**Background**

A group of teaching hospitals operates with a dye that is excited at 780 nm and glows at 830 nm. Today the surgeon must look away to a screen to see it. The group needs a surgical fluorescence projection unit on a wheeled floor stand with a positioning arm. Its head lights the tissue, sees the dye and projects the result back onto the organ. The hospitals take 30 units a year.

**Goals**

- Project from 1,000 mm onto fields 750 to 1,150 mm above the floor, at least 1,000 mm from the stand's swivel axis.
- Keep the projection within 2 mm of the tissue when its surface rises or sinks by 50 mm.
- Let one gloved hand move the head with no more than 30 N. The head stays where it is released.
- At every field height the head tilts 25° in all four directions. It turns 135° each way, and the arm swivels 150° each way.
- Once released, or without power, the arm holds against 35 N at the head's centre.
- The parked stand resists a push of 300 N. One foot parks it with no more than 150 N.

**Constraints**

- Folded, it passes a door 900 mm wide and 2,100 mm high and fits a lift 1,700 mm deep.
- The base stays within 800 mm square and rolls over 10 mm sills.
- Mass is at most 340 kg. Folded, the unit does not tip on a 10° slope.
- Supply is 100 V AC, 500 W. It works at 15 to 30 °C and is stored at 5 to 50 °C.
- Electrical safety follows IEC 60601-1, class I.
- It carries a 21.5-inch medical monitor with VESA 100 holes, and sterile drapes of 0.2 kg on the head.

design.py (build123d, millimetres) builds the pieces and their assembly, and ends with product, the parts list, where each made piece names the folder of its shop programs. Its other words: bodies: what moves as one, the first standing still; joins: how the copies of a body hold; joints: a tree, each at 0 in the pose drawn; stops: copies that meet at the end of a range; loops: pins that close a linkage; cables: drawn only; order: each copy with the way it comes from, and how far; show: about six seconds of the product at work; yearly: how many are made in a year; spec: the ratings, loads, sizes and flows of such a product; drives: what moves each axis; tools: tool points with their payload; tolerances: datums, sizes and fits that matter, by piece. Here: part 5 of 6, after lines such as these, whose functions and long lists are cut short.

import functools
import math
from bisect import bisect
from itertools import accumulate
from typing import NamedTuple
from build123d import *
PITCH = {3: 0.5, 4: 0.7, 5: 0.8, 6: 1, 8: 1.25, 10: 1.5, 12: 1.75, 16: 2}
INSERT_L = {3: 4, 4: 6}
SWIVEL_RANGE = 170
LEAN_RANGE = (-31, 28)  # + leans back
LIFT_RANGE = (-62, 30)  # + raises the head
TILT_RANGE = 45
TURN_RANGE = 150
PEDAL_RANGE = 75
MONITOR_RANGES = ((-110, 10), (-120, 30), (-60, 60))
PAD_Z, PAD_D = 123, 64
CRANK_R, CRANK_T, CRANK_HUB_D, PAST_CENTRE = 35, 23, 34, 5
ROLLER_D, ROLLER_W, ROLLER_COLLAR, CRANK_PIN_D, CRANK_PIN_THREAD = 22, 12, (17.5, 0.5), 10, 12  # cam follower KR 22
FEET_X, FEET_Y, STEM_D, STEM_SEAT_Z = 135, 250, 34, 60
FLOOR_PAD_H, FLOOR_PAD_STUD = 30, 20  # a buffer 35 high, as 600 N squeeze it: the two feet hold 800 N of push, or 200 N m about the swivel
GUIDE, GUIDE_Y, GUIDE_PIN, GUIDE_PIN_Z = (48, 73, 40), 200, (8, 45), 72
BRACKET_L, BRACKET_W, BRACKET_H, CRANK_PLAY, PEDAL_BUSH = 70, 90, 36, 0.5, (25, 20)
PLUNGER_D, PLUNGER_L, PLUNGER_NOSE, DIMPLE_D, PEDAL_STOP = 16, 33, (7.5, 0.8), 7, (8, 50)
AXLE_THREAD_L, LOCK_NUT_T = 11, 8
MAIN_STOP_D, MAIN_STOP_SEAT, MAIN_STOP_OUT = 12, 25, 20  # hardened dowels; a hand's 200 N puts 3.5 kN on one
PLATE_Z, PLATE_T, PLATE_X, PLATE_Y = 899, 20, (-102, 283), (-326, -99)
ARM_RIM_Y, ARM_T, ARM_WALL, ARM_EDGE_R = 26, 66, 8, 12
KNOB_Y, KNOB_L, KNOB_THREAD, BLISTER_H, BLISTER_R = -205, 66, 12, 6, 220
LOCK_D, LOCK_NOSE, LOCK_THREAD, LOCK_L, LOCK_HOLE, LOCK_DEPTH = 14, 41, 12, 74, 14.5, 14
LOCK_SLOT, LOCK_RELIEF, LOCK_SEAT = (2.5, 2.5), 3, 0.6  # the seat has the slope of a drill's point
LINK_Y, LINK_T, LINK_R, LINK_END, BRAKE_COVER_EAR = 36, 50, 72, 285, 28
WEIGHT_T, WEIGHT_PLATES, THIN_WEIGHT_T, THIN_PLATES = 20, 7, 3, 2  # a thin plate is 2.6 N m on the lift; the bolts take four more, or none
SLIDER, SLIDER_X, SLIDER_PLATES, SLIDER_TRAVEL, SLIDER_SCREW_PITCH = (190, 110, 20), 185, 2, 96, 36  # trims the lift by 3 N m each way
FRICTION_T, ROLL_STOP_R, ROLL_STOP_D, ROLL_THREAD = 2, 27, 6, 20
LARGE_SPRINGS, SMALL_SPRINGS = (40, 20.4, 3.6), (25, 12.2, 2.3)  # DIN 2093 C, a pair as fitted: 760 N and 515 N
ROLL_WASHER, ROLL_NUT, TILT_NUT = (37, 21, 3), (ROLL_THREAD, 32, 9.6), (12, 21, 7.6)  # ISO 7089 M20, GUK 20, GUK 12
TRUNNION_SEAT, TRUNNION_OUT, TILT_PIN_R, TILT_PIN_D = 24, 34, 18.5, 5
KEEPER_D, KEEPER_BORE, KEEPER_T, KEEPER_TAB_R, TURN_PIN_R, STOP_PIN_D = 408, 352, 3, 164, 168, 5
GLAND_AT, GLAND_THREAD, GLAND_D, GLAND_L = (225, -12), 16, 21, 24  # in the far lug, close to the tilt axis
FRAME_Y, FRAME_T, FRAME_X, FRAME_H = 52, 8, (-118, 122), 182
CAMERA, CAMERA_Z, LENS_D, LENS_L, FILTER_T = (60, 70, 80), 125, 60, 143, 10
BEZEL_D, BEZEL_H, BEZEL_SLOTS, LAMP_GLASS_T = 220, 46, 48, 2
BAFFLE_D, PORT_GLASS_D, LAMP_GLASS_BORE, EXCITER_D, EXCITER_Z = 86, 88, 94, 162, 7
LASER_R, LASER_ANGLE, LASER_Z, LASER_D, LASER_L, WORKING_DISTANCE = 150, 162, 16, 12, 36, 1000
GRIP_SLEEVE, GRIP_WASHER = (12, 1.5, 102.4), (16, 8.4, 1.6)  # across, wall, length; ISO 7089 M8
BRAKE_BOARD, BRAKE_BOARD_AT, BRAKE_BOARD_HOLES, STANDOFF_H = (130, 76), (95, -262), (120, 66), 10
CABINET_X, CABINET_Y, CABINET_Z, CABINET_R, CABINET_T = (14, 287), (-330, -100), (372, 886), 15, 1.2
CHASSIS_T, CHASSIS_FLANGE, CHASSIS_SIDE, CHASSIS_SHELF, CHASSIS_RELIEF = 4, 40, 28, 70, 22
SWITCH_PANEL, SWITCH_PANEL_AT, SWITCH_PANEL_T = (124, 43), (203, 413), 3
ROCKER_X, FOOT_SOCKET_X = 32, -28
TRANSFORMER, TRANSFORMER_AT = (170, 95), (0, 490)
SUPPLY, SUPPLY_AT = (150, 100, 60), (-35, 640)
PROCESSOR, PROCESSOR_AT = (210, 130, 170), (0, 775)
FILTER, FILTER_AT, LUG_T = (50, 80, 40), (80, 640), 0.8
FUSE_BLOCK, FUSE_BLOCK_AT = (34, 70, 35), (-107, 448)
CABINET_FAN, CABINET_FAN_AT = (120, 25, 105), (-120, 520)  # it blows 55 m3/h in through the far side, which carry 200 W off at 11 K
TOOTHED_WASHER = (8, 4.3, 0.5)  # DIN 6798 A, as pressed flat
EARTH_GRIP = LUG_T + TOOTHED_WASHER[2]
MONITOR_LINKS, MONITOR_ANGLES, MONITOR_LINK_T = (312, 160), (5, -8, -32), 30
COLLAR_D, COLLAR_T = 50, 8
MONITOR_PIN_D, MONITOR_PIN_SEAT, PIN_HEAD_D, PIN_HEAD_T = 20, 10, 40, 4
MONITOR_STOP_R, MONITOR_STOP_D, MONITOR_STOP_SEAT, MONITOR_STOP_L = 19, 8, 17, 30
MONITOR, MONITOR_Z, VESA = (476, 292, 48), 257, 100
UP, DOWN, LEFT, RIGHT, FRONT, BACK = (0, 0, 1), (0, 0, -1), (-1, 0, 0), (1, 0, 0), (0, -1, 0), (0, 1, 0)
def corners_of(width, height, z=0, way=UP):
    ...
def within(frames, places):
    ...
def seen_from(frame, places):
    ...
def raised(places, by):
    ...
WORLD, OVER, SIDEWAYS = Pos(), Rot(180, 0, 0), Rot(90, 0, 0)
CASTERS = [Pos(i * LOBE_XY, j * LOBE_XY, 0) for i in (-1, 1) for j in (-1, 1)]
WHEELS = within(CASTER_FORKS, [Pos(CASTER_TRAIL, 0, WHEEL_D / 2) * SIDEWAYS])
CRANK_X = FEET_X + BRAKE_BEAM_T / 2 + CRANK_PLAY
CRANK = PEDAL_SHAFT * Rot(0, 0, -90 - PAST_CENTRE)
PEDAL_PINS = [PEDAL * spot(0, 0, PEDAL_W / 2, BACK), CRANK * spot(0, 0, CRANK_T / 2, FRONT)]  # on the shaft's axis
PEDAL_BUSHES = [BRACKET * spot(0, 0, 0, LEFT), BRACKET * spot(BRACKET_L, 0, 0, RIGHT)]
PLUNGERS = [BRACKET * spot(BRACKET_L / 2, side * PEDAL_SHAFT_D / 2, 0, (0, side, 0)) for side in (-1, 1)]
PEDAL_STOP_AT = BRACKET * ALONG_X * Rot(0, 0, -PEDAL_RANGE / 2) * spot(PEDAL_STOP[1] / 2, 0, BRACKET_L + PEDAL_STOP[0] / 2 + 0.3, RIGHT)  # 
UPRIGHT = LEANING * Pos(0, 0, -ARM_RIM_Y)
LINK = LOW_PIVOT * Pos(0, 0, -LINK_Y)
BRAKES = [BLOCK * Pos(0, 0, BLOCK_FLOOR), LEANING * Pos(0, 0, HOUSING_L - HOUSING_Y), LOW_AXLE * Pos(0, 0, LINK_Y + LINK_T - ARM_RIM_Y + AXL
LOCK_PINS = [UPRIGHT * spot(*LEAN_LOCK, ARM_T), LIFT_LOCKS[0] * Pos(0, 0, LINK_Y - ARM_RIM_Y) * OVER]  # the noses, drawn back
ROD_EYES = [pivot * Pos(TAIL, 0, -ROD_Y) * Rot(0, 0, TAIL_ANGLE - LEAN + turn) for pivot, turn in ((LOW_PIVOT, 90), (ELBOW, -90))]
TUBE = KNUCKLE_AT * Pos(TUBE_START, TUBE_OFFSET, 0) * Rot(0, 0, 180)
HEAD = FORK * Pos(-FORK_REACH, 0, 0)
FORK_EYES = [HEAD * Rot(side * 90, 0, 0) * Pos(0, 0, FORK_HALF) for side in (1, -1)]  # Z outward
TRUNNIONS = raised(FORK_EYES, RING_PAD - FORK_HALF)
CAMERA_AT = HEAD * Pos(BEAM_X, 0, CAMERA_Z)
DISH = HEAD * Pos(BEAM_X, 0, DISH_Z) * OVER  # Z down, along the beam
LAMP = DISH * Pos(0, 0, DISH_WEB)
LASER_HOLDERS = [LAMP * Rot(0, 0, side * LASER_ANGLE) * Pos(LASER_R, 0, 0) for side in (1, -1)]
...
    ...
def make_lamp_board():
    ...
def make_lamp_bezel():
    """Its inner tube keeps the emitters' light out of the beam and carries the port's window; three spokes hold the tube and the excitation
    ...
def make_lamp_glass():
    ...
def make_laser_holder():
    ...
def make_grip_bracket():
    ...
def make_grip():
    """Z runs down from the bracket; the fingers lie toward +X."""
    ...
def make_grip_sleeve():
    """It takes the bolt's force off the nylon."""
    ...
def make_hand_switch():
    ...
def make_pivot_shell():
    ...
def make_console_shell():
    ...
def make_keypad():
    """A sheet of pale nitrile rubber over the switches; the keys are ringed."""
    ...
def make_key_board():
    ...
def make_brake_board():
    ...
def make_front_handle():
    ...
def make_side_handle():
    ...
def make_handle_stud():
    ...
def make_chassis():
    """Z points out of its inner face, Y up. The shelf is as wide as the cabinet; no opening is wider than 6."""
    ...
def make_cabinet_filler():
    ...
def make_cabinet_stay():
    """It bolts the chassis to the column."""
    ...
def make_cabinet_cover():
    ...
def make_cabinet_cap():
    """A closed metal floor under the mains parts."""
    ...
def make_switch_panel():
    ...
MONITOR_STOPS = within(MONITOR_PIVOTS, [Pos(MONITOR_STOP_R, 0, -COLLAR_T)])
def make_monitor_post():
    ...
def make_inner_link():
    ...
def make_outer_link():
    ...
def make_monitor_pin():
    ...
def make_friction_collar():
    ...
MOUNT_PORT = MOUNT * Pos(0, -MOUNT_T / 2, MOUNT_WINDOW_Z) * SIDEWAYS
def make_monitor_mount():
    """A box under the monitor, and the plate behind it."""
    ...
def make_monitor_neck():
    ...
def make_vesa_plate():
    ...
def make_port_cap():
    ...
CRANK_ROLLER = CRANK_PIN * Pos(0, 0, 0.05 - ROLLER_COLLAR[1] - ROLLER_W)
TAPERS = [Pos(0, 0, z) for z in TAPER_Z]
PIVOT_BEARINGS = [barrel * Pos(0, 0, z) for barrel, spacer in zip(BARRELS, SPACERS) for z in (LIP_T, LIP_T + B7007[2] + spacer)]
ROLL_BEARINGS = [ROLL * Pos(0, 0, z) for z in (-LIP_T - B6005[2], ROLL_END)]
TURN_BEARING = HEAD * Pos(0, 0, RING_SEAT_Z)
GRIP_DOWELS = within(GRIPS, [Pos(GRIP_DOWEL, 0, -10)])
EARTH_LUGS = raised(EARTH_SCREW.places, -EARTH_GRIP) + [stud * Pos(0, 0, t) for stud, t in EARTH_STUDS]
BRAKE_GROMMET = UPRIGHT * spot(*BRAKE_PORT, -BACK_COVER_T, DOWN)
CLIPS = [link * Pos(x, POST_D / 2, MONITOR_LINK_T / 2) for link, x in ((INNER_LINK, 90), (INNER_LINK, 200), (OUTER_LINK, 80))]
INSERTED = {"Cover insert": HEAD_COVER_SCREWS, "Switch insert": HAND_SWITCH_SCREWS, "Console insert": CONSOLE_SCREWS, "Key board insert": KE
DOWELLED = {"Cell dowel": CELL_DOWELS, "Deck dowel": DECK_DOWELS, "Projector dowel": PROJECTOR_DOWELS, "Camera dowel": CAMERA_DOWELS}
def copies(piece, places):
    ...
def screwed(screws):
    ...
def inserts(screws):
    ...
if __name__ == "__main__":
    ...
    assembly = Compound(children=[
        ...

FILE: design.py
        HEAD_KNOB * make_stud_knob(32, 16, 9, 33, 4, 8),  # Head cover knob-1
        DISH * make_lamp_dish(),  # Lamp dish-1
        *screwed(DISH_SCREWS),  # Dish screw
        LAMP * make_lamp_board(),  # Lamp board-1
        *screwed(LAMP_BOARD_SCREWS),  # Lamp board screw
        LAMP * make_lamp_bezel(),  # Lamp bezel-1
        *screwed(BEZEL_SCREWS),  # Bezel screw
        LAMP * Pos(0, 0, BEZEL_H - LAMP_GLASS_T - 1) * make_lamp_glass(),  # Lamp window-1
        LAMP * Pos(0, 0, BEZEL_H - LAMP_GLASS_T - 1) * make_pane(PORT_GLASS_D, LAMP_GLASS_T),  # Port window-1
        LAMP * Pos(0, 0, EXCITER_Z) * make_ring(EXCITER_D, BAFFLE_D + 0.8, LAMP_GLASS_T),  # Excitation filter-1
        *copies(make_laser_holder(), LASER_HOLDERS),  # Laser holder
        *screwed(LASER_SCREWS),  # Laser holder screw
        *copies(make_dowel(LASER_D, LASER_L), within(LASER_HOLDERS, [LASER_AIM])),  # Guide laser
        *copies(make_grip_bracket(), GRIP_BRACKETS),  # Grip bracket
        *screwed(GRIP_BRACKET_SCREWS),  # Grip bracket screw
        *copies(make_dowel(STOP_PIN_D, 20), GRIP_DOWELS),  # Grip dowel
        *copies(make_grip(), GRIPS),  # Grip
        *copies(make_grip_sleeve(), GRIPS),  # Grip sleeve
        *copies(make_ring(*GRIP_WASHER), raised(GRIPS, GRIP_SLEEVE[2])),  # Grip washer
        *screwed(GRIP_SCREWS),  # Grip bolt
        *copies(make_push_button(), within(GRIPS, [GRIP_BUTTON]) + [HAND_SWITCH * HAND_BUTTON]),  # Push button
        HAND_SWITCH * make_hand_switch(),  # Hand switch case-1
        *screwed(HAND_SWITCH_SCREWS),  # Hand switch screw
        *inserts(HAND_SWITCH_SCREWS),  # Switch insert
        make_pivot_shell(),  # Pivot shell-1
        make_console_shell(),  # Console shell-1
        *screwed(CONSOLE_SCREWS),  # Console screw
        *inserts(CONSOLE_SCREWS),  # Console insert
        DISPLAY_PLACE * make_display(),  # Display-1
        *screwed(DISPLAY_SCREWS),  # Display screw
        *inserts(DISPLAY_SCREWS),  # Display insert
        KEYPAD_PLACE * Pos(0, 0, -1) * make_keypad(),  # Keypad-1
        KEY_BOARD_PLACE * make_key_board(),  # Key board-1
        *screwed(KEY_BOARD_SCREWS),  # Key board screw
        *inserts(KEY_BOARD_SCREWS),  # Key board insert
        BRAKE_BOARD_PLACE * make_brake_board(),  # Brake board-1
        *copies(make_standoff(), STANDOFFS),  # Standoff
        *screwed(BRAKE_BOARD_SCREWS),  # Brake board screw
        *copies(make_grommet(), [GROMMET, BRAKE_GROMMET]),  # Grommet
        KEY_SWITCH * make_key_switch(),  # Key switch-1
        KEY_SWITCH * make_key_tag(),  # Switch key-1
        HANDLES[0] * make_front_handle(),  # Front handle-1
        HANDLES[1] * make_side_handle(),  # Side handle-1
        *copies(make_handle_stud(), STUDS),  # Handle stud
        *copies(make_set_screw(5, 5), HANDLE_SCREWS),  # Handle set screw
        RACK * make_chassis(),  # Cabinet chassis-1
        *screwed(CHASSIS_SCREWS),  # Chassis screw
        make_cabinet_filler(),  # Cabinet filler-1
        *screwed(FILLER_SCREWS),  # Filler screw
        STAY * make_cabinet_stay(),  # Cabinet stay-1
        *screwed(SADDLE_SCREWS),  # Saddle screw
        *screwed(STAY_SCREWS),  # Stay screw
        RACK * Pos(*TRANSFORMER_AT) * make_transformer(),  # Transformer-1
        *screwed(TRANSFORMER_SCREW),  # Transformer bolt
        RACK * Pos(*SUPPLY_AT) * make_rack_unit(SUPPLY),  # Power supply-1
        RACK * Pos(*PROCESSOR_AT) * make_rack_unit(PROCESSOR),  # Image processor-1
        RACK * Pos(*FILTER_AT) * make_rack_unit(FILTER),  # Mains filter-1
        *screwed(RACK_SCREWS),  # Rack screw
        FUSE_BLOCK_PLACE * make_block(*FUSE_BLOCK, 4, raised(seen_from(FUSE_BLOCK_PLACE, FUSE_BLOCK_SCREWS.places), -CHASSIS_T)),  # Fuse block-1
        *screwed(FUSE_BLOCK_SCREWS),  # Fuse block screw
        *copies(make_earth_lug(), EARTH_LUGS),  # Earth lug
        *copies(make_clinch_stud(), [place for place, _ in EARTH_STUDS]),  # Earth stud
        *copies(make_ring(*TOOTHED_WASHER), raised(EARTH_LUGS, LUG_T)),  # Earth washer
        *copies(make_nut(4, 7, 3.2), raised(EARTH_LUGS[2:], EARTH_GRIP)),  # Earth nut
        *screwed(EARTH_SCREW),  # Earth screw
        CABINET * make_cabinet_cover(),  # Cabinet cover-1
        *screwed(CABINET_SCREWS),  # Cabinet screw
        CABINET_FAN_PLACE * make_fan(*CABINET_FAN),  # Cabinet fan-1
        *screwed(CABINET_FAN_SCREWS),  # Cabinet fan screw
        *copies(make_nut(4, 7, 3.2), within(CABINET_FAN_PLACE, corners_of(CABINET_FAN[2], CABINET_FAN[2], CABINET_FAN[1]))),  # Cabinet fan nut
        CABINET * make_cabinet_cap(),  # Cabinet cap-1
        *screwed(CAP_SCREWS),  # Cabinet cap screw
        SWITCH_PANEL_PLACE * make_switch_panel(),  # Switch panel-1
        *screwed(SWITCH_PANEL_SCREWS),  # Switch panel screw
        *copies(make_clinch_nut(), [place * Pos(0, 0, -SWITCH_PANEL_T - CABINET_T) * OVER for place in SWITCH_PANEL_SCREWS.places]),  # Clinch nut
        SWITCH_PANEL_PLACE * Pos(ROCKER_X, 0, SWITCH_PANEL_T) * make_rocker(),  # Power switch-1
        PANEL_SOCKET * make_socket(12, 6),  # Foot switch socket-1
        POST * make_monitor_post(),  # Monitor post-1
        *screwed(POST_SCREWS),  # Post screw
        INNER_LINK * make_inner_link(),  # Inner monitor link-1
        OUTER_LINK * make_outer_link(),  # Outer monitor link-1
        MOUNT * make_monitor_mount(),  # Monitor mount-1
        *copies(make_friction_collar(), raised(MONITOR_PIVOTS, -COLLAR_T)),  # Friction collar
        *copies(make_hard_dowel(MONITOR_STOP_D, MONITOR_STOP_L), raised(MONITOR_STOPS, -MONITOR_STOP_SEAT)),  # Monitor stop pin
        *copies(make_bush(), MONITOR_PIVOTS),  # Monitor bush
        *copies(make_disc_springs(*LARGE_SPRINGS), raised(MONITOR_PIVOTS, MONITOR_LINK_T - PIN_HEAD_T - LARGE_SPRINGS[2])),  # Monitor disc springs
        *copies(make_monitor_pin(), raised(MONITOR_PIVOTS, MONITOR_LINK_T - MONITOR_PIN_L)),  # Monitor pin
        *screwed(MONITOR_PIN_SCREWS),  # Monitor pin screw
        *copies(make_cable_clip(), CLIPS),  # Cable clip
        MOUNT_PORT * make_port_cap(),  # Cable port cap-1
        NECK_AT * make_monitor_neck(),  # Monitor neck-1
        SCREEN * make_vesa_plate(),  # VESA plate-1
        *screwed(NECK_SCREWS),  # Neck screw
        SCREEN * make_monitor(),  # Monitor-1
        SCREEN * Pos(0, 2, MONITOR[2] - 2) * make_block(MONITOR[0] - 14, MONITOR[1] - 18, 1.5),  # Monitor screen-1
        *screwed(VESA_SCREWS),  # Monitor screw
    ])


# ---- The product

CREAM, BLACK, EARTH = "#d9dace paint", "#26272c paint", "#7fa52e plastic"
ALUMINIUM, STEEL, SHAFT_STEEL, TOUGH_STEEL = "aluminium 6061-T6", "mild steel S235", "steel C45", "alloy steel 42CrMo4"
MADE = {
    "Base casting": ("cast iron", BLACK), "Base cover": ("ABS", "#33343c plastic"), "Floor brake bracket": (ALUMINIUM, "aluminium"), "Pedal shaft": ("stainless steel 303", "stainless steel"),
    "Pedal": (ALUMINIUM, "aluminium"), "Floor brake beam": ("structural steel S355", "blackened steel"), "Spindle": (SHAFT_STEEL, "blackened steel"), "Swivel hub": (SHAFT_STEEL, "blackened steel"),
    "Swivel block": (ALUMINIUM, BLACK), "Swivel lid": ("aluminium 5052-H32", BLACK), "Port plate": ("aluminium 5052-H32", BLACK), "Column": (STEEL, CREAM), "Top plate": (STEEL, CREAM),
    "Pivot housing": (ALUMINIUM, CREAM), "Long spacer": (STEEL, "blackened steel"), "Short spacer": (STEEL, "blackened steel"), "Lean shaft": (SHAFT_STEEL, "blackened steel"),
    "Lower axle": (SHAFT_STEEL, "blackened steel"), "Elbow axle": (SHAFT_STEEL, "blackened steel"), "Upright arm": ("aluminium A356", CREAM), "Back cover": ("aluminium 5052-H32", CREAM),
    "Arm foot": (STEEL, CREAM), "Trim weight": (STEEL, "zinc steel"), "Trim lock knob": (ALUMINIUM, CREAM), "Elbow cap": (ALUMINIUM, "#c9cbc8 paint"), "Lower link": (STEEL, BLACK),
    "Brake cover": ("PA12", BLACK), "Weight plate": (STEEL, "zinc steel"), "Weight cover": ("PA12", "#c4c6b8 paint"), "Rear rod": (STEEL, BLACK), "Rod eye": (ALUMINIUM, BLACK),
    "Rod pin": (SHAFT_STEEL, "blackened steel"), "Rod cap": (ALUMINIUM, BLACK), "Knuckle": ("aluminium A356", CREAM), "Knuckle cap": (ALUMINIUM, CREAM),
    "Arm tube": (ALUMINIUM, CREAM), "Roll housing": (ALUMINIUM, CREAM), "Roll spacer": (ALUMINIUM, "aluminium"), "Roll friction washer": ("phenolic laminate", "#35302c plastic"),
    "Fork hub": (ALUMINIUM, CREAM), "Fork": (ALUMINIUM, CREAM), "Fork eye": (ALUMINIUM, CREAM), "Trunnion": ("stainless steel 303", "stainless steel"),
    "Tilt friction washer": ("phenolic laminate", "#35302c plastic"), "Eye cap": (ALUMINIUM, CREAM), "Gimbal ring": (ALUMINIUM, "#8b8c84 paint"), "Keeper ring": ("aluminium 5052-H32", "#8b8c84 paint"),
    "Friction pad": ("acetal (POM)", "black plastic"), "Head balance weight": (STEEL, "blackened steel"), "Deck": (ALUMINIUM, "#b9bab0 paint"), "Mirror cheek": (ALUMINIUM, "black anodised aluminium"), "Mirror cell": (ALUMINIUM, "black anodised aluminium"),
    "Optical frame": (ALUMINIUM, "black anodised aluminium"), "Camera shim": (ALUMINIUM, "black anodised aluminium"), "Upper head cover": ("PA12", CREAM), "Lower head cover": ("PA12", CREAM),
    "Lamp dish": (ALUMINIUM, CREAM), "Lamp board": ("FR4", "white plastic"), "Lamp bezel": ("PA12", CREAM), "Lamp window": ("acrylic", "clear"), "Laser holder": ("PA12", BLACK),
    "Grip bracket": (ALUMINIUM, "black anodised aluminium"), "Grip": ("PA12", BLACK), "Grip sleeve": ("stainless steel 304", "stainless steel"), "Hand switch case": ("PA12", BLACK), "Pivot shell": ("PA12", CREAM), "Console shell": ("PA12", CREAM),
    "Keypad": ("rubber", "#e4e6ea rubber"), "Key board": ("FR4", "green plastic"), "Brake board": ("FR4", "green plastic"), "Front handle": (STEEL, CREAM), "Side handle": (STEEL, CREAM),
    "Handle stud": (SHAFT_STEEL, "blackened steel"), "Cabinet chassis": ("steel DC01", CREAM), "Cabinet cover": ("steel DC01", CREAM), "Cabinet cap": (ALUMINIUM, CREAM),
    "Switch panel": ("aluminium 5052-H32", BLACK), "Monitor post": (ALUMINIUM, "#dfe1de paint"), "Inner monitor link": (ALUMINIUM, "#dfe1de paint"), "Outer monitor link": (ALUMINIUM, "#dfe1de paint"),
    "Monitor mount": (ALUMINIUM, "#e0e0e6 paint"), "Monitor neck": (ALUMINIUM, "#e0e0e6 paint"), "VESA plate": (ALUMINIUM, "#e0e0e6 paint"),
    "Friction collar": ("acetal (POM)", "white plastic"), "Monitor pin": ("stainless steel 303", "stainless steel"), "Cable port cap": ("PA12", BLACK), "Cabinet stay": (ALUMINIUM, BLACK),
    "Crank": (SHAFT_STEEL, "blackened steel"), "Floor brake guide": (ALUMINIUM, "aluminium"), "Foot stem": (ALUMINIUM, "aluminium"), "Long inner spacer": (STEEL, "blackened steel"), "Short inner spacer": (STEEL, "blackened steel"),
    "Foot plate": ("aluminium 5052-H32", CREAM), "Carrier spacer": (STEEL, BLACK), "Weight carrier": (STEEL, "#c4c6b8 paint"), "Lift trim plate": (STEEL, "blackened steel"), "Thin weight plate": (STEEL, "zinc steel"),
    "Drag ring": (ALUMINIUM, "aluminium"), "Roll shaft": (TOUGH_STEEL, "blackened steel"), "Lock pin": (TOUGH_STEEL, "blackened steel"), "Harness hatch": ("aluminium 5052-H32", CREAM),
    "Ribbon tray": ("aluminium 5052-H32", "#8b8c84 paint"), "Cabinet filler": ("phenolic laminate", "#35302c plastic"),
}

SCREWS = {
    "Base cover screw": BASE_COVER_SCREWS, "Bracket screw": BRACKET_SCREWS, "Spindle screw": SPINDLE_SCREWS, "Hub screw": HUB_SCREWS, "Lid screw": LID_SCREWS, "Port plate screw": PORT_SCREWS,
    "Brake screw": BRAKE_SCREWS, "Column foot screw": COLUMN_FOOT_SCREWS, "Column head screw": COLUMN_HEAD_SCREWS, "Housing screw": HOUSING_SCREWS, "Axle screw": AXLE_SCREWS,
    "Back cover screw": BACK_COVER_SCREWS, "Arm foot screw": FOOT_SCREWS, "Trim weight screw": TRIM_SCREWS, "Elbow cap screw": ELBOW_CAP_SCREW, "Brake cover screw": BRAKE_COVER_SCREWS,
    "Weight bolt": WEIGHT_BOLTS, "Rod pin screw": ROD_SCREWS, "Knuckle cap screw": KNUCKLE_CAP_SCREWS, "Roll housing screw": ROLL_SCREWS,
    "Keeper screw": KEEPER_SCREWS, "Cheek screw": CHEEK_SCREWS, "Cell screw": CELL_SCREWS, "Frame screw": FRAME_SCREWS, "Projector screw": PROJECTOR_SCREWS, "Camera screw": CAMERA_SCREWS,
    "Fan screw": FAN_SCREWS, "Head cover screw": HEAD_COVER_SCREWS, "Dish screw": DISH_SCREWS, "Lamp board screw": LAMP_BOARD_SCREWS, "Bezel screw": BEZEL_SCREWS, "Laser holder screw": LASER_SCREWS,
    "Grip bracket screw": GRIP_BRACKET_SCREWS, "Grip bolt": GRIP_SCREWS, "Hand switch screw": HAND_SWITCH_SCREWS, "Console screw": CONSOLE_SCREWS, "Display screw": DISPLAY_SCREWS,
    "Key board screw": KEY_BOARD_SCREWS, "Brake board screw": BRAKE_BOARD_SCREWS, "Chassis screw": CHASSIS_SCREWS, "Transformer bolt": TRANSFORMER_SCREW, "Rack screw": RACK_SCREWS,
    "Earth screw": EARTH_SCREW, "Cabinet screw": CABINET_SCREWS, "Cabinet cap screw": CAP_SCREWS, "Switch panel screw": SWITCH_PANEL_SCREWS, "Post screw": POST_SCREWS,
    "Monitor pin screw": MONITOR_PIN_SCREWS, "Neck screw": NECK_SCREWS, "Monitor screw": VESA_SCREWS, "Terminal box screw": JUNCTION_SCREWS, "Socket screw": SOCKET_SCREWS,
    "Eye cap screw": EYE_CAP_SCREWS, "Head weight screw": HEAD_WEIGHT_SCREWS, "Stay screw": STAY_SCREWS, "Saddle screw": SADDLE_SCREWS, "Guide screw": GUIDE_SCREWS, "Carrier screw": CARRIER_SCREWS,
    "Lift trim screw": SLIDER_SCREWS, "Drag ring screw": DRAG_RING_SCREWS, "Cabinet fan screw": CABINET_FAN_SCREWS, "Fuse block screw": FUSE_BLOCK_SCREWS,
    "Catch bolt": CATCH_BOLT, "Tray screw": TRAY_SCREWS, "Filler screw": FILLER_SCREWS, "Hose clamp screw": HOSE_CLAMP_SCREW,
}


def xyz(place, *offset):
    return [round(v, 3) for v in (place * Pos(*offset or (0, 0, 0))).position]


def way(frame, direction=UP):
    return [round(v, 5) for v in (frame * Pos(*direction)).position - frame.position]


def thread(male, d, places, depth, pitch=None):
    """Threads that run depth into the piece from each place."""
    return [{"male": male, "d": d, "pitch": pitch or PITCH[d], "from": xyz(place), "to": xyz(place, 0, 0, -depth)} for place in places]


def lock_thread(frame, k):
    return thread(False, LOCK_THREAD, raised(seen_from(frame, LOCK_PINS[k:k + 1]), -LOCK_NOSE - 1), LINK_T - LOCK_NOSE - 1)


def unit(name, finish, material, grams, *threads):
    return {"bought": name, "finish": finish, "material": material, "grams": grams, **({"threads": sum(threads, [])} if threads else {})}


def named(name, *numbers):
    return [f"{name}-{k}" for k in numbers or range(1, len((SCREWS | INSERTED | DOWELLED)[name].places) + 1)]


def span(name, first, last):
    return named(name, *range(first, last + 1))


def hard_dowel(d, length):
    return unit(f"hardened dowel pin ISO 8734 {d} x {length}", "steel", "bearing steel 100Cr6", round(0.0062 * d * d * length, 1))


def rack_unit(name, size, grams):
    return unit(name, "zinc steel", "steel", grams, thread(False, 4, corners_of(size[0] - 20, size[1] - 20, 0, DOWN), 8))


CASTER, BRAKE = "swivel castor 100 mm, 150 kg, M16 stem", "permanent-magnet brake 24 V 30 W, 80 N m, backlash-free, holds without power"
MONITOR_NAME, KEY_SWITCH_NAME = "medical LCD monitor 21.5 inch, 24 V 30 W, VESA 100", "key switch 16 mm, 24 V 2 A, with its key"
FOLLOWER, PIVOT_BEARING = "cam follower KR 22, needle roller, sealed, M10 x 1", "angular contact ball bearing 7007 B-2RS, 40 degrees, ground to pair back to back at 1.5 kN"
LARGE_PAIR = unit("pair of disc springs DIN 2093 C 40, 40 x 20.4 x 1, free height 4.6", "blackened steel", "spring steel", 15)
BOUGHT = {
    "Caster stem": unit(CASTER, "zinc steel", "steel", 180, thread(True, 16, [Pos(0, 0, PAD_Z + 22)], 22)), "Caster fork": unit(CASTER, "#2a2a30 plastic", "steel", 450),
    "Caster wheel": unit(CASTER, "#2a2a30 plastic", "polyurethane", 420),
    "Pedal pin": {"bought": "ISO2338 6x32"}, "Housing dowel": {"bought": "ISO2338 6x20"}, "Rod dowel": {"bought": "ISO2338 6x36"}, "Fork dowel": {"bought": "ISO2338 5x40"},
    "Trunnion pin": {"bought": "ISO2338 4x36"}, "Head stop pin": {"bought": "ISO2338 5x10"}, "Grip dowel": {"bought": "ISO2338 5x20"}, "Stem pin": {"bought": "ISO2338 8x32"},
    "Crank pin": unit(FOLLOWER, "steel", "bearing steel", 22, thread(True, CRANK_PIN_D, [Pos(0, 0, CRANK_T)], CRANK_PIN_THREAD, 1)), "Crank roller": unit(FOLLOWER, "steel", "bearing steel", 24),
    "Pedal bush": unit("wrapped plain bearing bush 22 x 25 x 20, PTFE-lined, runs dry", "tin", "steel", 16),
    "Guide pin": hard_dowel(*GUIDE_PIN), "Pedal stop pin": hard_dowel(*PEDAL_STOP), "Stop pin": hard_dowel(MAIN_STOP_D, MAIN_STOP_SEAT + MAIN_STOP_OUT),
    "Roll stop pin": hard_dowel(ROLL_STOP_D, 20), "Tilt stop pin": hard_dowel(TILT_PIN_D, 32), "Monitor stop pin": hard_dowel(MONITOR_STOP_D, MONITOR_STOP_L),
    "Spring plunger": unit("spring plunger M16 x 33 with a round 7.5 mm nose, stroke 4.5, 60 to 170 N", "blackened steel", "steel", 35, thread(True, PLUNGER_D, [Pos(0, 0, PLUNGER_NOSE[1] + PLUNGER_L)], PLUNGER_L)),
    "Floor pad": unit("conical rubber buffer 34 x 35, 70 Shore A, with M8 x 20 stud", "#9aa3a6 rubber", "rubber NR", 50, thread(True, 8, [Pos(0, 0, FLOOR_PAD_H + FLOOR_PAD_STUD)], FLOOR_PAD_STUD)),
    "Swivel bearing cone": unit("tapered roller bearing 32012", "steel", "bearing steel", 380), "Swivel bearing cup": unit("tapered roller bearing 32012", "steel", "bearing steel", 210),
    "Spindle lock nut": unit("bearing nut KM12, M60 x 2, thread lock", "steel", "steel", 170, thread(False, 60, [Pos(0, 0, 11)], 11, 2)),
    "Pivot lock nut": unit("bearing nut KM7, M35 x 1.5, thread lock", "steel", "steel", 55, thread(False, 35, [Pos(0, 0, LOCK_NUT_T)], LOCK_NUT_T, 1.5)),
    "Roll adjusting nut": unit("self-locking bearing nut GUK 20, M20 x 1", "steel", "steel", 28, thread(False, ROLL_NUT[0], [Pos(0, 0, ROLL_NUT[2])], ROLL_NUT[2], 1)),
    "Tilt adjusting nut": unit("self-locking bearing nut GUK 12, M12 x 1", "steel", "steel", 10, thread(False, TILT_NUT[0], [Pos(0, 0, TILT_NUT[2])], TILT_NUT[2], 1)),
    "Mains inlet": unit("locking mains inlet 250 V 16 A, D size", "#dfe5e0 plastic", "PA6-GF30 V0", 20), "Video socket": unit("BNC socket 75 ohm, D size", "#bfb8a8 plastic", "brass", 30),
    "Foot switch socket": unit("4-pole socket 24 V, D size", "black plastic", "PA6-GF30", 20),
    "Stop buffer": unit("polyurethane bush 12 x 18 x 12, 90 Shore A", "black plastic", "polyurethane", 2), "Weight cover sleeve": unit("spacer 8.4 x 15 x 4", "zinc steel", "steel", 2),
    "Brake magnet": unit(BRAKE, "blackened steel", "steel", 2600), "Brake armature": unit(BRAKE, "steel", "steel", 1100), "Brake key": unit("parallel key DIN 6885 A 8x7x25", "steel", SHAFT_STEEL, 10),
    "Bearing shim": unit("shim rings DIN 988 50 x 62, stacked to 1", "steel", "steel", 8), "Air gap shim": unit("shim rings DIN 988 30 x 42, stacked to 1", "steel", "steel", 5),
    "Pivot bearing inner": unit(PIVOT_BEARING, "steel", "bearing steel", 55), "Pivot bearing outer": unit(PIVOT_BEARING, "steel", "bearing steel", 100),
    "Rod bearing inner": {"bought": "BEARING 6004"}, "Rod bearing outer": {"bought": "BEARING 6004"}, "Roll bearing inner": {"bought": "BEARING 6005"}, "Roll bearing outer": {"bought": "BEARING 6005"},
    "Tilt bearing inner": {"bought": "BEARING 6901"}, "Tilt bearing outer": {"bought": "BEARING 6901"},
    "Head bearing inner": unit("thin-section four-point ball bearing 360x376x8", "steel", "bearing steel", 190), "Head bearing outer": unit("thin-section four-point ball bearing 360x376x8", "steel", "bearing steel", 210),
    "Catch washer": unit("large washer ISO 7093 M10, 300 HV", "zinc steel", "steel", 12), "Roll thrust washer": {"bought": "ISO7089 M20"}, "Earth stud": {"bought": "STUD M4x12"}, "Earth nut": {"bought": "ISO4032 M4"},
    "Weight nut": {"bought": "ISO4032 M10"}, "Lift trim washer": {"bought": "ISO7089 M10"}, "Cabinet fan nut": {"bought": "ISO4032 M4"},
    "Grip washer": {"bought": "ISO7089 M8"}, "Pad set screw": {"bought": "ISO4026 M12x10"}, "Handle set screw": {"bought": "ISO4026 M5x5"}, "Clinch nut": {"bought": "CLINCH M3"},
    "Weight cover knob": unit("knob 44 with M8 stud", "black plastic", "PA6", 55, thread(True, 8, [WORLD], 16)), "Head cover knob": unit("knurled knob 32 with M4 stud", "#45464a plastic", "PA6", 15, thread(True, 4, [WORLD], 8)),
    "Cable band": unit("stainless cable tie 8 mm", "stainless steel", "stainless steel 304", 14) | {"flexible": True},
    "Fork tie": unit("cable tie 5 mm", "white plastic", "PA6", 2) | {"flexible": True}, "Hose clamp": unit("clamp for 16 mm corrugated hose, with a rib that grips it", "black plastic", "PA6", 9),
    "Harness gland": unit("cable gland M16 x 1.5 for 7 to 11 mm, with strain relief", "nickel", "brass", 24, thread(True, GLAND_THREAD, [WORLD], 7, 1.5)),
    "Equipotential pin": unit("potential equalisation pin DIN 42801, M6", "nickel", "brass", 8, thread(True, 6, [WORLD], 9)),
    "Roll disc springs": LARGE_PAIR, "Monitor disc springs": LARGE_PAIR, "Tilt disc springs": unit("pair of disc springs DIN 2093 C 25, 25 x 12.2 x 0.7, free height 3.2", "blackened steel", "spring steel", 4),
    "Pad disc springs": unit("stack of eight disc springs 10 x 4.2 x 0.5, free height 6", "blackened steel", "spring steel", 2),
    "Monitor bush": unit("flanged plain bearing bush 20 x 23 x 21.5", "bronze", "sintered bronze", 22), "Cable clip": unit("self-adhesive cable clip for 6 mm", "white plastic", "PA6", 1),
    "Half mirror": unit("half mirror 72 x 62 x 2, coated glass", "clear", "glass", 22), "Fold mirror": unit("front-surface mirror 72 x 62 x 2", "chrome", "glass", 22),
    "Projector": unit("laser projector engine with through-flow heat sink, class 2, 24 V 120 W", "#b4b5b0 paint", "aluminium", 2400, thread(False, 4, raised(seen_from(HEAD, PROJECTOR_SCREWS.places), -FRAME_T), 10)),
    "Camera": unit("two-sensor prism camera, colour and 830 nm, 24 V 8 W, C-mount", "#b4b5b0 paint", "aluminium", 450, thread(False, 25.4, [OVER], 6, 0.794),
                   thread(False, 4, raised(seen_from(CAMERA_AT, CAMERA_SCREWS.places), -CAMERA_SCREWS.grip), 7)),
    "Lens": unit("C-mount lens, visible to near infrared", "black anodised aluminium", "aluminium", 550, thread(True, 25.4, [Pos(0, 0, 4)], 4, 0.794), thread(False, 55, [Pos(0, 0, -LENS_L) * OVER], 5, 0.75)),
    "Band cut filter": unit("780 nm band-cut filter, OD 4 from 700 to 810 nm, in an M55 ring", "#3f7fb0 plastic", "glass", 35, thread(True, 55, [Pos(0, 0, 4)], 4, 0.75)),
    "Excitation filter": unit("short-pass filter 800 nm, OD 4 from 810 to 900 nm, coated glass ring 162 x 87 x 2", "#c9826a plastic", "glass", 73),
    "Port window": unit("optical window 88 x 2, anti-reflection coated from 400 to 900 nm", "clear", "glass", 30),
    "Head terminal box": unit("fused terminal box with keyed sockets, 24 V 8 A and two coaxial lines; fuses of 6.3 A, 1 A and four of 0.5 A", "black plastic", "PA6 V0", 45),
    "Fan": unit("fan 80 x 25, 24 V 3 W, 70 m3/h, 55 Pa", "black plastic", "PBT-GF30", 85), "Cabinet fan": unit("fan 120 x 25, 24 V 5 W, 150 m3/h, 55 Pa", "black plastic", "PBT-GF30", 160),
    "Guide laser": unit("laser module 12 x 36, class 2, 24 V 0.3 W", "brass", "brass", 18),
    "Push button": unit("push button 12 mm, sealed, two separate closing contacts, 24 V 0.1 A", "#55565c plastic", "PA6", 5), "Display": unit("LCD module 3 inch, 5 V 0.5 W", "#4c5a58 plastic", "glass", 45),
    "Standoff": unit("hexagon spacer M3 x 10, male and female", "brass", "brass", 2, thread(True, 3, [WORLD], 6), thread(False, 3, [Pos(0, 0, STANDOFF_H)], 7)),
    "Grommet": unit("grommet for a 12 mm hole and a 6 mm cable", "black rubber", "rubber EPDM", 1),
    "Key switch": unit(KEY_SWITCH_NAME, "chrome", "zinc", 45, thread(True, 16, [WORLD], PLATE_T, 1)), "Switch key": unit(KEY_SWITCH_NAME, "#c9b23a plastic", "PA6", 6),
    "Transformer": unit("medical isolating transformer 100 V 1100 VA, toroid, with thermal fuse", "black plastic", "steel", 9000, thread(False, 8, [OVER], 26)),
    "Power supply": rack_unit("medical power supply 100 V to 24 V 400 W", SUPPLY, 1000), "Image processor": rack_unit("image processor 100 V 150 W with fan, HD-SDI", PROCESSOR, 3500),
    "Mains filter": rack_unit("mains filter 250 V 16 A", FILTER, 300), "Earth lug": unit("earth ring terminal M4", "tin", "copper", 0.7),
    "Fuse block": unit("four-way fuse block 32 V 30 A with blade fuses of 7.5, 5, 2 and 1 A", "black plastic", "PA6 V0", 70, thread(False, 4, raised(seen_from(FUSE_BLOCK_PLACE, FUSE_BLOCK_SCREWS.places), -CHASSIS_T), 8)),
    "Earth washer": unit("toothed lock washer DIN 6798 A 4.3", "zinc steel", "spring steel", 0.2),
    "Power switch": unit("rocker circuit breaker switch, two poles, 125 V 15 A, snap-in", "#2f5a48 plastic", "PA6 V0", 35),
    "Monitor": unit(MONITOR_NAME, "#b9bcc0 plastic", "PC-ABS", 3200, thread(False, 4, corners_of(VESA, VESA, 0, DOWN), 10)), "Monitor screen": unit(MONITOR_NAME, "#24262c plastic", "glass", 900),
}
PIECES = ({name: {"folder": name.lower().replace(" ", "_"), "material": material, "finish": finish} for name, (material, finish) in MADE.items()} | BOUGHT
          | {name: {"bought": f"{s.standard} M{s.m}x{s.length}"} for name, s in SCREWS.items()} | {name: {"bought": f"INSERT M{s.m}x{INSERT_L[s.m]}"} for name, s in INSERTED.items()}
          | {name: {"bought": f"ISO2338 {s.d}x{s.length}"} for name, s in DOWELLED.items()})
PIECES["Lower head cover"]["inside"] = "black paint"  # swallows the light that passes the half mirror
PIECES["Lamp bezel"]["inside"] = "black paint"
PIECES["Trim lock knob"]["threads"] = thread(True, KNOB_THREAD, [Pos(0, 0, -2)], KNOB_STUD - 2, 1)
PIECES["Lock pin"]["threads"] = thread(True, LOCK_THREAD, [Pos(0, 0, -LOCK_NOSE - LOCK_RELIEF)], LOCK_L - LOCK_NOSE - LOCK_RELIEF)
PIECES["Upright arm"]["threads"] = thread(False, KNOB_THREAD, seen_from(UPRIGHT, [TRIM_KNOB]), ARM_WALL + BLISTER_H, 1) + lock_thread(UPRIGHT, 0)
PIECES["Lower link"]["threads"] = lock_thread(LINK, 1)


def ones(names):
    return [f"{name}-1" for name in names.split(", ")]


def all_of(names):
    return [copy for name in names.split(", ") for copy in named(name)]


def monitor_pin(k):
    return [f"{name}-{k}" for name in ("Friction collar", "Monitor stop pin", "Monitor disc springs", "Monitor pin", "Monitor pin screw")]


BODIES = {
    "base": ones("Base casting"),
    **{f"caster {k}": named("Caster fork", k) for k in range(1, 5)},
    **{f"wheel {k}": named("Caster wheel", k) for k in range(1, 5)},
    "pedal": ones("Pedal shaft, Crank, Crank pin, Pedal stop pin, Pedal") + named("Pedal pin", 1, 2),
    "crank roller": ones("Crank roller"),
    "floor brake": ones("Floor brake beam") + [copy for name in ("Foot stem", "Stem pin", "Floor pad") for copy in named(name, 1, 2)],
    "column": ones("Swivel hub, Swivel block, Swivel lid, Port plate, Mains inlet, Brake magnet, Column, Top plate, Equipotential pin, Pivot housing, Long spacer, Bearing shim, Pivot shell, Console shell, Display, Keypad, Key board, "
                   "Brake board, Grommet, Key switch, Switch key, Front handle, Side handle, Cabinet chassis, Transformer, Power supply, Image processor, Mains filter, Fuse block, Cabinet stay, Cabinet filler, Cabinet cover, Cabinet fan, Cabinet cap, "
                   "Switch panel, Power switch, Foot switch socket, Monitor post")
    + all_of("Hub screw, Lid screw, Port plate screw, Column foot screw, Column head screw, Housing screw, Console screw, Console insert, Display screw, Display insert, Key board screw, Key board insert, "
             "Brake board screw, Chassis screw, Transformer bolt, Rack screw, Earth screw, Cabinet screw, Cabinet cap screw, Switch panel screw, Post screw, Socket screw, Stay screw, Saddle screw, Fuse block screw, Cabinet fan screw, Filler screw")
    + [copy for name in ("Swivel bearing cup", "Video socket", "Housing dowel", "Pivot bearing outer", "Clinch nut") for copy in named(name, 1, 2)]
    + [copy for name, places in (("Earth stud", EARTH_STUDS), ("Earth nut", EARTH_STUDS), ("Earth lug", EARTH_LUGS), ("Earth washer", EARTH_LUGS)) for copy in span(name, 1, len(places))]
    + [copy for name in ("Standoff", "Handle stud", "Handle set screw", "Cabinet fan nut") for copy in span(name, 1, 4)] + ["Brake magnet-2", "Stop pin-2", "Stop buffer-1"] + span("Brake screw", 1, 8) + monitor_pin(1),
    "upright arm": ones("Upright arm, Lean shaft, Lower axle, Elbow axle, Long inner spacer, Back cover, Harness hatch, Hose clamp, Lock pin, Foot plate, Arm foot, Trim weight, Trim lock knob, Elbow cap")
    + all_of("Axle screw, Back cover screw, Arm foot screw, Trim weight screw, Elbow cap screw, Hose clamp screw") + span("Pivot bearing inner", 1, 6) + span("Pivot lock nut", 1, 3)
    + named("Short inner spacer", 1, 2) + named("Air gap shim", 2, 3) + named("Brake armature", 2, 3) + named("Brake key", 2, 3) + named("Stop pin", 3, 4) + named("Stop buffer", 2, 3) + ["Grommet-2"],
    "counterweight": ones("Lower link, Short spacer, Brake cover, Carrier spacer, Weight carrier, Weight cover, Weight cover sleeve, Weight cover knob, Rod pin, Rod cap, Rod pin screw, Rod bearing inner")
    + all_of("Brake cover screw, Carrier screw, Lift trim screw, Weight bolt") + span("Lift trim plate", 1, SLIDER_PLATES) + named("Lift trim washer", 1, 2)
    + span("Weight plate", 1, WEIGHT_PLATES) + span("Thin weight plate", 1, THIN_PLATES) + span("Weight nut", 1, 3) + named("Pivot bearing outer", 3, 4) + ["Bearing shim-2", "Brake magnet-3", "Lock pin-2"] + span("Brake screw", 9, 12),
    "rear rod": ["Rear rod-1"] + [copy for name in ("Rod eye", "Rod dowel", "Rod bearing outer") for copy in named(name, 1, 2)],
    "upper arm": ones("Knuckle, Knuckle cap, Arm tube, Roll housing, Roll spacer, Roll friction washer") + all_of("Knuckle cap screw, Roll housing screw") + named("Pivot bearing outer", 5, 6)
    + [f"{name}-2" for name in ("Short spacer", "Rod pin", "Rod cap", "Rod pin screw", "Rod bearing inner")] + span("Cable band", 1, 3) + named("Roll bearing outer", 1, 2) + ["Bearing shim-3"],
    "fork": ones("Fork, Fork hub, Roll shaft, Catch washer, Catch bolt, Roll stop pin, Roll thrust washer, Roll adjusting nut")
    + [copy for name in ("Roll bearing inner", "Fork eye", "Fork dowel", "Tilt bearing outer", "Roll disc springs", "Fork tie") for copy in named(name, 1, 2)],
    "ring": ones("Gimbal ring, Keeper ring, Friction pad, Pad disc springs, Pad set screw, Head bearing outer, Harness gland") + all_of("Keeper screw, Eye cap screw, Tray screw") + span("Tilt disc springs", 1, 4)
    + [copy for name in ("Trunnion", "Trunnion pin", "Tilt stop pin", "Tilt bearing inner", "Tilt friction washer", "Tilt adjusting nut", "Eye cap", "Ribbon tray") for copy in named(name, 1, 2)],
    "head": ones("Deck, Drag ring, Head bearing inner, Head stop pin, Head balance weight, Half mirror, Fold mirror, Optical frame, Projector, Camera shim, Camera, Lens, Band cut filter, Fan, Head terminal box, Upper head cover, Lower head cover, "
                 "Head cover knob, Lamp dish, Lamp board, Lamp bezel, Excitation filter, Lamp window, Port window, Hand switch case")
    + all_of("Cheek screw, Cell screw, Frame screw, Projector screw, Camera screw, Fan screw, Terminal box screw, Head cover screw, Cover insert, Dish screw, Lamp board screw, Bezel screw, Laser holder screw, "
             "Grip bracket screw, Grip bolt, Hand switch screw, Switch insert, Head weight screw, Drag ring screw, Cell dowel, Deck dowel, Projector dowel, Camera dowel")
    + [copy for name in ("Mirror cheek", "Mirror cell", "Laser holder", "Guide laser", "Grip bracket", "Grip", "Grip sleeve", "Grip washer", "Grip dowel") for copy in named(name, 1, 2)] + span("Push button", 1, 3),
    "inner monitor link": ones("Inner monitor link, Monitor bush") + named("Cable clip", 1, 2) + monitor_pin(2),
    "outer monitor link": ["Outer monitor link-1", "Cable clip-3"] + named("Monitor bush", 2, 3),
    "monitor": ones("Monitor mount, Cable port cap, Monitor neck, VESA plate, Monitor, Monitor screen") + all_of("Neck screw, Monitor screw") + monitor_pin(3),
}


def paired(first, second, how, *numbers):
    return [[f"{first}-{k}", f"{second}-{k}", how] for k in numbers]


def held_in(names, holder, how):
    return [[name, holder, how] for name in names]


JOINS = [
    *held_in(named("Pedal pin", 1, 2) + ones("Pedal stop pin"), "Pedal shaft-1", "press"), *held_in(named("Pedal bush", 1, 2), "Floor brake bracket-1", "press"),
    *paired("Guide pin", "Floor brake guide", "press", 1, 2), *paired("Stem pin", "Foot stem", "press", 1, 2), *held_in(named("Stem pin", 1, 2), "Floor brake beam-1", "press"),
    ["Stop pin-1", "Base casting-1", "press"], ["Stop pin-2", "Swivel block-1", "press"], *held_in(named("Stop pin", 3, 4), "Upright arm-1", "press"), *([f"Stop buffer-{k}", f"Stop pin-{k + 1}", "glue"] for k in (1, 2, 3)),
    *held_in(named("Swivel bearing cone", 1, 2) + ones("Brake key, Brake armature"), "Spindle-1", "press"), *held_in(named("Swivel bearing cup", 1, 2), "Swivel hub-1", "press"),
    ["Power switch-1", "Switch panel-1", "snap"], ["Earth stud-1", "Port plate-1", "press"], ["Earth stud-2", "Cabinet cover-1", "press"],
    ["Earth stud-3", "Switch panel-1", "press"], *held_in(span("Earth stud", 4, len(EARTH_STUDS)), "Cabinet chassis-1", "press"),
    *held_in(named("Housing dowel", 1, 2), "Top plate-1", "press"), *held_in(named("Clinch nut", 1, 2), "Cabinet cover-1", "press"),
    *held_in(["Brake key-2", "Brake armature-2"], "Lean shaft-1", "press"), *held_in(["Brake key-3", "Brake armature-3"], "Lower axle-1", "press"),
    *held_in(named("Pivot bearing outer", 1, 2), "Pivot housing-1", "press"), *held_in(named("Pivot bearing outer", 3, 4), "Lower link-1", "press"), *held_in(named("Pivot bearing outer", 5, 6), "Knuckle-1", "press"),
    *held_in(named("Rod eye", 1, 2), "Rear rod-1", "glue"), *paired("Rod dowel", "Rod eye", "press", 1, 2), *paired("Rod bearing outer", "Rod eye", "press", 1, 2),
    ["Arm tube-1", "Knuckle-1", "weld"], ["Fork-1", "Fork hub-1", "weld"],  # TIG
    *held_in(span("Cable band", 1, 3), "Arm tube-1", "clamp"), *held_in(named("Fork tie", 1, 2), "Fork-1", "tie"), ["Roll shaft-1", "Fork hub-1", "press"],
    ["Roll friction washer-1", "Roll housing-1", "glue"], *held_in(named("Roll bearing outer", 1, 2), "Roll housing-1", "press"),
    ["Roll stop pin-1", "Fork hub-1", "press"], *held_in(named("Fork eye", 1, 2), "Fork-1", "glue"),
    *(join for name in ("Fork dowel", "Tilt bearing outer") for join in paired(name, "Fork eye", "press", 1, 2)), *paired("Grip dowel", "Grip bracket", "press", 1, 2),
    *held_in(named("Trunnion pin", 1, 2) + named("Tilt stop pin", 1, 2), "Gimbal ring-1", "press"), *held_in(named("Tilt friction washer", 1, 2), "Gimbal ring-1", "glue"),
    *held_in(ones("Head stop pin") + named("Deck dowel"), "Deck-1", "press"), *held_in(named("Projector dowel") + named("Camera dowel"), "Optical frame-1", "press"),
    *([name, f"Mirror cheek-{k % 2 + 1}", "press"] for k, name in enumerate(named("Cell dowel"))),
    ["Half mirror-1", "Mirror cell-1", "glue"], ["Fold mirror-1", "Mirror cell-2", "glue"], *held_in(ones("Lamp window, Port window, Excitation filter"), "Lamp bezel-1", "glue"),  # elastic silicone
    *paired("Guide laser", "Laser holder", "glue", 1, 2), *paired("Push button", "Grip", "glue", 1, 2), ["Push button-3", "Hand switch case-1", "glue"],
    *held_in(named("Cover insert"), "Lower head cover-1", "press"), *held_in(named("Switch insert"), "Hand switch case-1", "press"),
    *held_in(named("Console insert", 1, 2) + named("Display insert"), "Pivot shell-1", "press"), *held_in(span("Console insert", 3, 6) + named("Key board insert"), "Console shell-1", "press"),
    ["Keypad-1", "Console shell-1", "glue"], ["Grommet-1", "Console shell-1", "snap"], ["Grommet-2", "Back cover-1", "snap"], ["Cable port cap-1", "Monitor mount-1", "glue"],
    *held_in(named("Cable clip", 1, 2), "Inner monitor link-1", "glue"), ["Cable clip-3", "Outer monitor link-1", "glue"],
    ["Monitor stop pin-1", "Monitor post-1", "press"], ["Monitor stop pin-2", "Inner monitor link-1", "press"], ["Monitor stop pin-3", "Monitor mount-1", "press"],
    ["Monitor bush-1", "Inner monitor link-1", "press"], *held_in(named("Monitor bush", 2, 3), "Outer monitor link-1", "press"),
]


def hinge(name, on, moves, place, axis, limits=None, holds_by=None, **more):
    return {"name": name, "type": "hinge", "on": on, "moves": moves, "at": xyz(place), "axis": list(axis), **({"range": list(limits)} if limits else {}), **({"holds_by": holds_by} if holds_by else {}), **more}


def brake(k):
    return [f"Brake armature-{k}", f"Brake magnet-{k}"]

JOINTS = [
    hinge("swivel", "base", "column", TAPERS[1], UP, (-SWIVEL_RANGE, SWIVEL_RANGE), brake(1)),
    hinge("lean", "column", "upright arm", PIVOT_BEARINGS[0], BACK, LEAN_RANGE, brake(2)),
    hinge("lift", "upright arm", "counterweight", PIVOT_BEARINGS[2], BACK, LIFT_RANGE, brake(3)),
    hinge("elbow", "upright arm", "upper arm", PIVOT_BEARINGS[4], BACK),
    hinge("rod", "counterweight", "rear rod", ROD_EYES[0], BACK),
    hinge("side tilt", "upper arm", "fork", ROLL_BEARINGS[0], RIGHT, (-TILT_RANGE, TILT_RANGE), ["Roll friction washer-1", "Fork hub-1"]),
    hinge("fore and aft tilt", "fork", "ring", HEAD, BACK, (-TILT_RANGE, TILT_RANGE), ["Tilt friction washer-1", "Fork eye-1"]),
    hinge("head swivel", "ring", "head", TURN_BEARING, UP, (-TURN_RANGE, TURN_RANGE), ["Friction pad-1", "Drag ring-1"]),
    hinge("monitor swing", "column", "inner monitor link", INNER_LINK, UP, MONITOR_RANGES[0], ["Friction collar-1", "Inner monitor link-1"]),
    hinge("monitor fold", "inner monitor link", "outer monitor link", OUTER_LINK, UP, MONITOR_RANGES[1], ["Friction collar-2", "Outer monitor link-1"]),
    hinge("monitor turn", "outer monitor link", "monitor", MOUNT, UP, MONITOR_RANGES[2], ["Friction collar-3", "Outer monitor link-1"]),
    hinge("pedal", "base", "pedal", PEDAL_BUSHES[0] * Pos(0, 0, -PEDAL_BUSH[1] / 2), RIGHT, (0, PEDAL_RANGE), ["Spring plunger-1", "Pedal shaft-1"]),
    hinge("crank roller", "pedal", "crank roller", CRANK_ROLLER * Pos(0, 0, ROLLER_W / 2), RIGHT),
    {"name": "floor brake", "type": "slide", "on": "base", "moves": "floor brake", "at": [FEET_X, -GUIDE_Y, GUIDE_PIN_Z], "axis": list(UP)},
    *(hinge(f"caster {k + 1}", "base", f"caster {k + 1}", place * Pos(0, 0, PAD_Z - 12), UP) for k, place in enumerate(CASTERS)),
    *(hinge(f"wheel {k + 1}", f"caster {k + 1}", f"wheel {k + 1}", place, way(place)) for k, place in enumerate(WHEELS)),
]
LOOPS = [
    {"between": ["rear rod", "upper arm"], "at": xyz(ROD_EYES[1]), "axis": list(BACK)},
    {"between": ["floor brake", "crank roller"], "type": "slot", "along": list(BACK), "at": xyz(CRANK, CRANK_R, 0, FEET_X - CRANK_X), "axis": list(RIGHT)},
]
STOPPED_BY = {
    "swivel": ["Stop buffer-1", "Stop pin-1"], "lean": ["Stop buffer-2", "Pivot housing-1"], "lift": ["Stop buffer-3", "Lower link-1"], "side tilt": ["Roll stop pin-1", "Roll housing-1"],
    "fore and aft tilt": ["Tilt stop pin-1", "Fork eye-1"], "head swivel": ["Head stop pin-1", "Keeper ring-1"], "monitor swing": ["Monitor stop pin-1", "Inner monitor link-1"],
    "monitor fold": ["Monitor stop pin-2", "Outer monitor link-1"], "monitor turn": ["Monitor stop pin-3", "Outer monitor link-1"], "pedal": ["Pedal stop pin-1", "Base casting-1"],
}
STOPS = [{"joint": joint["name"], "at": end, "between": STOPPED_BY[joint["name"]]} for joint in JOINTS if joint["name"] in STOPPED_BY for end in joint["range"]]


def put(names, direction=None, travel=60):
    names = ones(names) if isinstance(names, str) and not names.startswith("@") else [names] if isinstance(names, str) else names
    return {"put": names, **({"from": list(direction), "travel": travel} if direction else {})}


def reach_in(name, *moves):
    """A copy that goes round a corner: directions and lengths, from its place outward."""
    return {"put": [name], "path": [[round(v * length, 3) for v in direction] for direction, length in moves]}


def fit(name, places, first=1, travel=60):
    """Steps that bring copies in along their own axes."""
    by_way = {}
    for k, place in enumerate(places, first):
        by_way.setdefault(tuple(way(place)), []).append(f"{name}-{k}")
    return [put(names, direction, travel) for direction, names in by_way.items()]


def drive(name, first=1, last=None):
    screws = (SCREWS | INSERTED | DOWELLED)[name]
    return fit(name, screws.places[first - 1:last], first, screws.length + 20)


def group(name, *steps):
    return {"group": name, "steps": list(steps)}


def rings(name, k, inner="inner", outer="outer"):
    return [f"{name} {inner}-{k}", f"{name} {outer}-{k}"]


def barrel_steps(k, spacers, direction):
    return [put(names, direction, 110) for names in (rings("Pivot bearing", 2 * k - 1), *([name] for name in spacers), rings("Pivot bearing", 2 * k), [f"Bearing shim-{k}"])]


def brake_steps(k, direction):
    return [put([f"Air gap shim-{k}"], direction), put([f"Brake key-{k}"], way(BRAKES[k - 1], RIGHT), 40), put(brake(k), direction, 110), *drive("Brake screw", 4 * k - 3, 4 * k)]


def monitor_pivot_steps(k, direction):
    return [put([f"Monitor disc springs-{k}"], direction), put([f"Monitor pin-{k}"], direction, 70), *drive("Monitor pin screw", k, k)]


def tilt_steps(k):
    out = way(FORK_EYES[k - 1])
    return [put([f"Trunnion-{k}"], out, 90), put([f"Trunnion pin-{k}"], DOWN), put(rings("Tilt bearing", k), out),
            *(put([name], out) for name in (*named("Tilt disc springs", k, k + 2), f"Tilt adjusting nut-{k}", f"Eye cap-{k}")), *drive("Eye cap screw", k, k), put([f"Tilt stop pin-{k}"], way(FORK_EYES[k - 1], DOWN))]


def stop_steps(k):
    out = way(MAIN_STOPS[k - 1])
    return [put([f"Stop pin-{k}"], out), put([f"Stop buffer-{k - 1}"], out)]


def earth_steps(k):
    stud = EARTH_STUDS[k - 1][0]
    return [put([f"Earth stud-{k}"], way(stud, DOWN)), *(put([name], way(stud), 30) for name in (f"Earth lug-{k + 2}", f"Earth washer-{k + 2}", f"Earth nut-{k}"))]


def earth_screw_steps(k):
    return [*(put([f"Earth {name}-{k}"], way(EARTH_LUGS[k - 1]), 20) for name in ("lug", "washer")), *drive("Earth screw", k, k)]


ORDER = [
    put("Base casting"),
    *(put([f"Caster stem-{k}", f"Caster fork-{k}", f"Caster wheel-{k}"], DOWN) for k in range(1, 5)),
    put("Spindle", DOWN, 260), *drive("Spindle screw"), group("bracket", put("Floor brake bracket"), *fit("Pedal bush", PEDAL_BUSHES)), put("@bracket", DOWN), *drive("Bracket screw"),
    group("floor brake", put("Floor brake beam"), *(put(named(name, 1, 2), side) for name, side in (("Foot stem", DOWN), ("Stem pin", RIGHT), ("Floor pad", DOWN), ("Floor brake guide", UP), ("Guide pin", RIGHT))),
          group("crank", put("Crank"), put("Crank pin, Crank roller", LEFT)), put("@crank", RIGHT, 30)),
    put("@floor brake", DOWN, 100), *drive("Guide screw"),
    put("Base cover", UP, 260), *drive("Base cover screw"), put("Stop pin", UP),
    group("pedal", put("Pedal shaft"), put("Pedal", RIGHT), *fit("Pedal pin", PEDAL_PINS[:1])), put("@pedal", RIGHT, 240), reach_in("Pedal pin-2", (way(PEDAL_PINS[1]), 44), (DOWN, 100)),
    put("Pedal stop pin", way(PEDAL_STOP_AT), 50), *fit("Spring plunger", PLUNGERS, travel=40),
    put(["Swivel bearing cone-1"], UP, 200), group("hub", put("Swivel hub"), put(["Swivel bearing cup-1"], DOWN), put(["Swivel bearing cup-2"], UP)), put("@hub", UP, 200),
    put(["Swivel bearing cone-2"], UP, 120), put("Spindle lock nut", UP, 100),
    group("column", put("Swivel block"), *stop_steps(2), put("Equipotential pin", DOWN, 20), put("Column", UP), *drive("Column foot screw"),
          group("ports", put("Port plate"), *earth_steps(1), put(["Mains inlet-1", *named("Video socket", 1, 2)], FRONT), *drive("Socket screw", 1, 6)), put("@ports", FRONT), *drive("Port plate screw")),
    put("@column", UP, 100), *drive("Hub screw"), *brake_steps(1, UP), put("Swivel lid", UP), *drive("Lid screw"),
    put("Top plate", UP), *drive("Column head screw"), put(named("Housing dowel", 1, 2), UP), put("Cabinet stay", BACK, 30), *drive("Saddle screw"),
    group("housing", put("Pivot housing"), *barrel_steps(1, ones("Long spacer, Long inner spacer"), FRONT)), put("@housing", UP), *drive("Housing screw"),
    group("upright arm", put("Upright arm"), put("Elbow cap", FRONT), *drive("Elbow cap screw"), put("Lean shaft", BACK, 220), put(["Lower axle-1", "Elbow axle-1"], BACK), *drive("Axle screw"), *stop_steps(3), put("Lock pin", FRONT, 90),
          put("Trim weight", BACK, 80), put("Foot plate", BACK, 120), *drive("Back cover screw", 1, 4), *drive("Trim weight screw"), put("Arm foot", FRONT, 90), *drive("Arm foot screw"), *stop_steps(4), *fit("Trim lock knob", [TRIM_KNOB])),
    put("@upright arm", BACK, 200), put("Pivot lock nut", FRONT, 80), *brake_steps(2, FRONT),
    group("lower link", put("Lower link"), put(["Lock pin-2"], FRONT, 90), *barrel_steps(2, ones("Short spacer, Short inner spacer"), BACK)), put("@lower link", BACK, 130), put(["Pivot lock nut-2"], BACK, 80), *brake_steps(3, BACK),
    put("Brake cover", BACK, 80), *drive("Brake cover screw"),
    group("upper arm", put("Knuckle"), put("Arm tube", way(TUBE, RIGHT)), *barrel_steps(3, ["Short spacer-2", "Short inner spacer-2"], BACK)), put("@upper arm", BACK, 100), put(["Pivot lock nut-3"], BACK),
    put("Knuckle cap", BACK), *drive("Knuckle cap screw"), put(named("Rod pin", 1, 2), FRONT),
    group("rod", put("Rear rod"), *(put([f"Rod eye-{k + 1}"], way(eye, LEFT)) for k, eye in enumerate(ROD_EYES)), put(named("Rod dowel", 1, 2), FRONT), put(rings("Rod bearing", 1), FRONT), put(rings("Rod bearing", 2), FRONT)),
    put("@rod", FRONT), put(named("Rod cap", 1, 2), FRONT), *drive("Rod pin screw"),
    # The two lock pins are screwed forward now. They hold the arm until the head is whole; then they are drawn back, as drawn, and the balance is trimmed.
    put("Carrier spacer", BACK), put("Weight carrier", BACK), *drive("Carrier screw"), *drive("Weight bolt"),
    *(put([name], BACK, 150) for name in span("Weight plate", 1, WEIGHT_PLATES) + span("Thin weight plate", 1, THIN_PLATES)), put(span("Weight nut", 1, 3), BACK),
    *(put([name], BACK) for name in span("Lift trim plate", 1, SLIDER_PLATES)), put(named("Lift trim washer", 1, 2), BACK), *drive("Lift trim screw"),
    group("ring", put("Gimbal ring"), *fit("Tilt friction washer", TRUNNIONS), put("Harness gland", RIGHT, 20)),
